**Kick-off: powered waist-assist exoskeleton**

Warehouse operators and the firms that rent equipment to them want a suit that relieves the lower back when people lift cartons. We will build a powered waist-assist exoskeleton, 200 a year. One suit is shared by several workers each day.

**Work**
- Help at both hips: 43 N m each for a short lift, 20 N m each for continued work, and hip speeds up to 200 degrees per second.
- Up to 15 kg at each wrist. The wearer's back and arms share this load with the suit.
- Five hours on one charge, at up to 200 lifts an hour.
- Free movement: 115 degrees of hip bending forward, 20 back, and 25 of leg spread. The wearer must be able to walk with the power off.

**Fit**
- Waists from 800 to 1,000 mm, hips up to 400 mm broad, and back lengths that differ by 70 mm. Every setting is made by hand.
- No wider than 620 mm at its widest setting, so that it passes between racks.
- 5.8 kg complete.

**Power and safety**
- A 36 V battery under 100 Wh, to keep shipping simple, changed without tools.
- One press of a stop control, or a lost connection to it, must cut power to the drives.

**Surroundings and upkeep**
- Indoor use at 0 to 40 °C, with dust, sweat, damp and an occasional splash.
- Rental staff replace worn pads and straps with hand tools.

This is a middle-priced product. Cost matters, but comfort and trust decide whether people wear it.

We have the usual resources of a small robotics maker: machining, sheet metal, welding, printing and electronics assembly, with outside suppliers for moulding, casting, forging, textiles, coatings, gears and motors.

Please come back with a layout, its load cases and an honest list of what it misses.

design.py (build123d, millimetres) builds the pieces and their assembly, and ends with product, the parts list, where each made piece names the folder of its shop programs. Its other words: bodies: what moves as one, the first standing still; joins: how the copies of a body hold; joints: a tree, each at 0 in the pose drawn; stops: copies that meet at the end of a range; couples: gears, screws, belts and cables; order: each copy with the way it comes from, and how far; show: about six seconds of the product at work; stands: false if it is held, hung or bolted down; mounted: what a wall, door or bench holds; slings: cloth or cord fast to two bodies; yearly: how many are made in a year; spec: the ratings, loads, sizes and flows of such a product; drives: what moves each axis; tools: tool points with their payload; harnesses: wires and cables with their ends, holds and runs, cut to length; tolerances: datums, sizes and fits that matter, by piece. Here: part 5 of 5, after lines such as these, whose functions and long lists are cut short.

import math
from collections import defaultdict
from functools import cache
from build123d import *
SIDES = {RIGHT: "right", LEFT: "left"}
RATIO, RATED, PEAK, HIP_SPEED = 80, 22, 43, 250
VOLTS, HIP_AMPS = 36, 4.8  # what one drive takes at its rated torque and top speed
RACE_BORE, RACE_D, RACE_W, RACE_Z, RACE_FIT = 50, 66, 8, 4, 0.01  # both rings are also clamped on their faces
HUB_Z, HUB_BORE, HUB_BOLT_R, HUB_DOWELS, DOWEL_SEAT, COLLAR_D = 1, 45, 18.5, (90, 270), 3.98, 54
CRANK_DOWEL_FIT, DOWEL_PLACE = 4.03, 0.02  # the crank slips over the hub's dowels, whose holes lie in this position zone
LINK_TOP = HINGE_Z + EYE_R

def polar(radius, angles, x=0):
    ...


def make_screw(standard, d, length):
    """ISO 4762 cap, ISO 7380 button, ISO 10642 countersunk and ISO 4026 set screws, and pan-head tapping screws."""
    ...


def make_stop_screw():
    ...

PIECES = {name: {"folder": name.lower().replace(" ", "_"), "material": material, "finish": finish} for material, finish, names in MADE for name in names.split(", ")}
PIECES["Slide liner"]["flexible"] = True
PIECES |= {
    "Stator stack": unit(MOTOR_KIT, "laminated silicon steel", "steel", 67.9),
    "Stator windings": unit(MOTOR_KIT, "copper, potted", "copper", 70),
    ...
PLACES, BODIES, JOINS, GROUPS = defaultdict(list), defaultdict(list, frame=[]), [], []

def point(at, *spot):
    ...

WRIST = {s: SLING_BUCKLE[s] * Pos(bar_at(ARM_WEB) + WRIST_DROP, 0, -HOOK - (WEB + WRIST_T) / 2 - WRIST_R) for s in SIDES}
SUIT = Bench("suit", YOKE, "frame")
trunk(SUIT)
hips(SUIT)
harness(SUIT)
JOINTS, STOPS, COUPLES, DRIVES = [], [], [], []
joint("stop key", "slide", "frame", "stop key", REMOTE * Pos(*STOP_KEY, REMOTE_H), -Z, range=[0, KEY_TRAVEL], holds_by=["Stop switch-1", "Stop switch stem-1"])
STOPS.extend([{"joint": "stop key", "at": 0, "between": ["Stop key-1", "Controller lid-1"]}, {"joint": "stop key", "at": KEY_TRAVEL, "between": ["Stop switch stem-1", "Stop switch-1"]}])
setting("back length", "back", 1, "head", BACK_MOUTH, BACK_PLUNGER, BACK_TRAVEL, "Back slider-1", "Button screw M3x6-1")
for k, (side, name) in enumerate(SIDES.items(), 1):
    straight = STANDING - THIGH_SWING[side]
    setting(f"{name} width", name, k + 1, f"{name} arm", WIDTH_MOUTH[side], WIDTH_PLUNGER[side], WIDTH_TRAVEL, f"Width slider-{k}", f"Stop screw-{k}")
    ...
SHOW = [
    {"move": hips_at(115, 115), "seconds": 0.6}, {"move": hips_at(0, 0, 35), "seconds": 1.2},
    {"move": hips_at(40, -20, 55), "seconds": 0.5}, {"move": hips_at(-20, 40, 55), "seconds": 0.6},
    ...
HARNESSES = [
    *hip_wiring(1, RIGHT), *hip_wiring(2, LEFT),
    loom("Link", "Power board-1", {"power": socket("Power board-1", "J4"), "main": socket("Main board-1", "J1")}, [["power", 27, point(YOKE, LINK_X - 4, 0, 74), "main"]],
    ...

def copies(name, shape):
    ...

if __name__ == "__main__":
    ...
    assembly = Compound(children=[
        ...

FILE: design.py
        *copies("Countersunk screw M4x20", make_screw("ISO10642", 4, 20)),  # Countersunk screw M4x20
        *copies("Button screw M3x10", make_screw("ISO7380", 3, 10)),  # Button screw M3x10
        *copies("Cap screw M4x12", make_screw("ISO4762", 4, 12)),  # Cap screw M4x12
        *copies("Stop screw", make_stop_screw()),  # Stop screw
        *copies("Set screw M3x4", make_screw("ISO4026", 3, 4)),  # Set screw M3x4
        *copies("Cap screw M3x16", make_screw("ISO4762", 3, 16)),  # Cap screw M3x16
        *copies("Countersunk screw M3x12", make_screw("ISO10642", 3, 12)),  # Countersunk screw M3x12
        *copies("Countersunk screw M3x16", make_screw("ISO10642", 3, 16)),  # Countersunk screw M3x16
        *copies("Cap screw M2x5", make_screw("ISO4762", 2, 5)),  # Cap screw M2x5
        *copies("Cap screw M2.5x8", make_screw("ISO4762", 2.5, 8)),  # Cap screw M2.5x8
        *copies("Countersunk screw M4x14", make_screw("ISO10642", 4, 14)),  # Countersunk screw M4x14
        *copies("Button screw M3x6", make_screw("ISO7380", 3, 6)),  # Button screw M3x6
        *copies("Cap screw M4x22", make_screw("ISO4762", 4, 22)),  # Cap screw M4x22
        *copies("Button screw M3x30", make_screw("ISO7380", 3, 30)),  # Button screw M3x30
        *copies("Countersunk screw M3x14", make_screw("ISO10642", 3, 14)),  # Countersunk screw M3x14
        *copies("Countersunk screw M3x10", make_screw("ISO10642", 3, 10)),  # Countersunk screw M3x10
        *copies("Tapping screw 2.9x9.5", make_screw("TAPPING", 2.9, 9.5)),  # Tapping screw 2.9x9.5
        *copies("Countersunk screw M3x25", make_screw("ISO10642", 3, 25)),  # Countersunk screw M3x25
        *copies("Button screw M3x16", make_screw("ISO7380", 3, 16)),  # Button screw M3x16
        *copies("Tapping screw 2.2x6.5", make_screw("TAPPING", 2.2, 6.5)),  # Tapping screw 2.2x6.5
        *copies("Countersunk screw M4x10", make_screw("ISO10642", 4, 10)),  # Countersunk screw M4x10
        *copies("Cap screw M3x20", make_screw("ISO4762", 3, 20)),  # Cap screw M3x20
        *copies("Cap screw M4x10", make_screw("ISO4762", 4, 10)),  # Cap screw M4x10
        *copies("Button screw M4x30", make_screw("ISO7380", 4, 30)),  # Button screw M4x30
    ])

product = {
    "name": "Powered waist assist exoskeleton",
    "yearly": 200,
    "pieces": PIECES,
    "bodies": dict(BODIES),
    "joins": JOINS,
    "joints": JOINTS,
    "stops": STOPS,
    "couples": COUPLES,
    "drives": DRIVES,
    "slings": [[f"{name.title()} shoulder strap-1", "head", "frame"] for name in SIDES.values()] + [["Seat strap-1", "right seat anchor", "left seat anchor"]],
    "tools": [{"on": f"Wrist cuff-{k}", "at": point(WRIST[side]), "payload_kg": 15} for k, side in enumerate(SIDES, 1)],  # the wearer's back and arms share this load with the drives
    "tolerances": {piece: {"features": [{"at": point(Pos(x, y, z)), "d": d, "size": "H7", "position": DOWEL_PLACE} for x, y in polar(HUB_BOLT_R, HUB_DOWELS)]}
                   for piece, d, z in (("Output hub", DOWEL_SEAT, RACE_Z), ("Output crank", CRANK_DOWEL_FIT, LINK_TOP))},
    "harnesses": HARNESSES,
    "order": GROUPS + SUIT.steps,
    "show": SHOW,
    "stands": False,
    "mounted": ["Waist belt-1"],  # the wearer also holds it by the shoulder straps, seat strap and cuffs
    "spec": {"grams": 5800, "volts": VOLTS, "run_hours": 5, "loads": [{"joint": f"{name} hip", "newton_metres": PEAK} for name in SIDES.values()]},
}
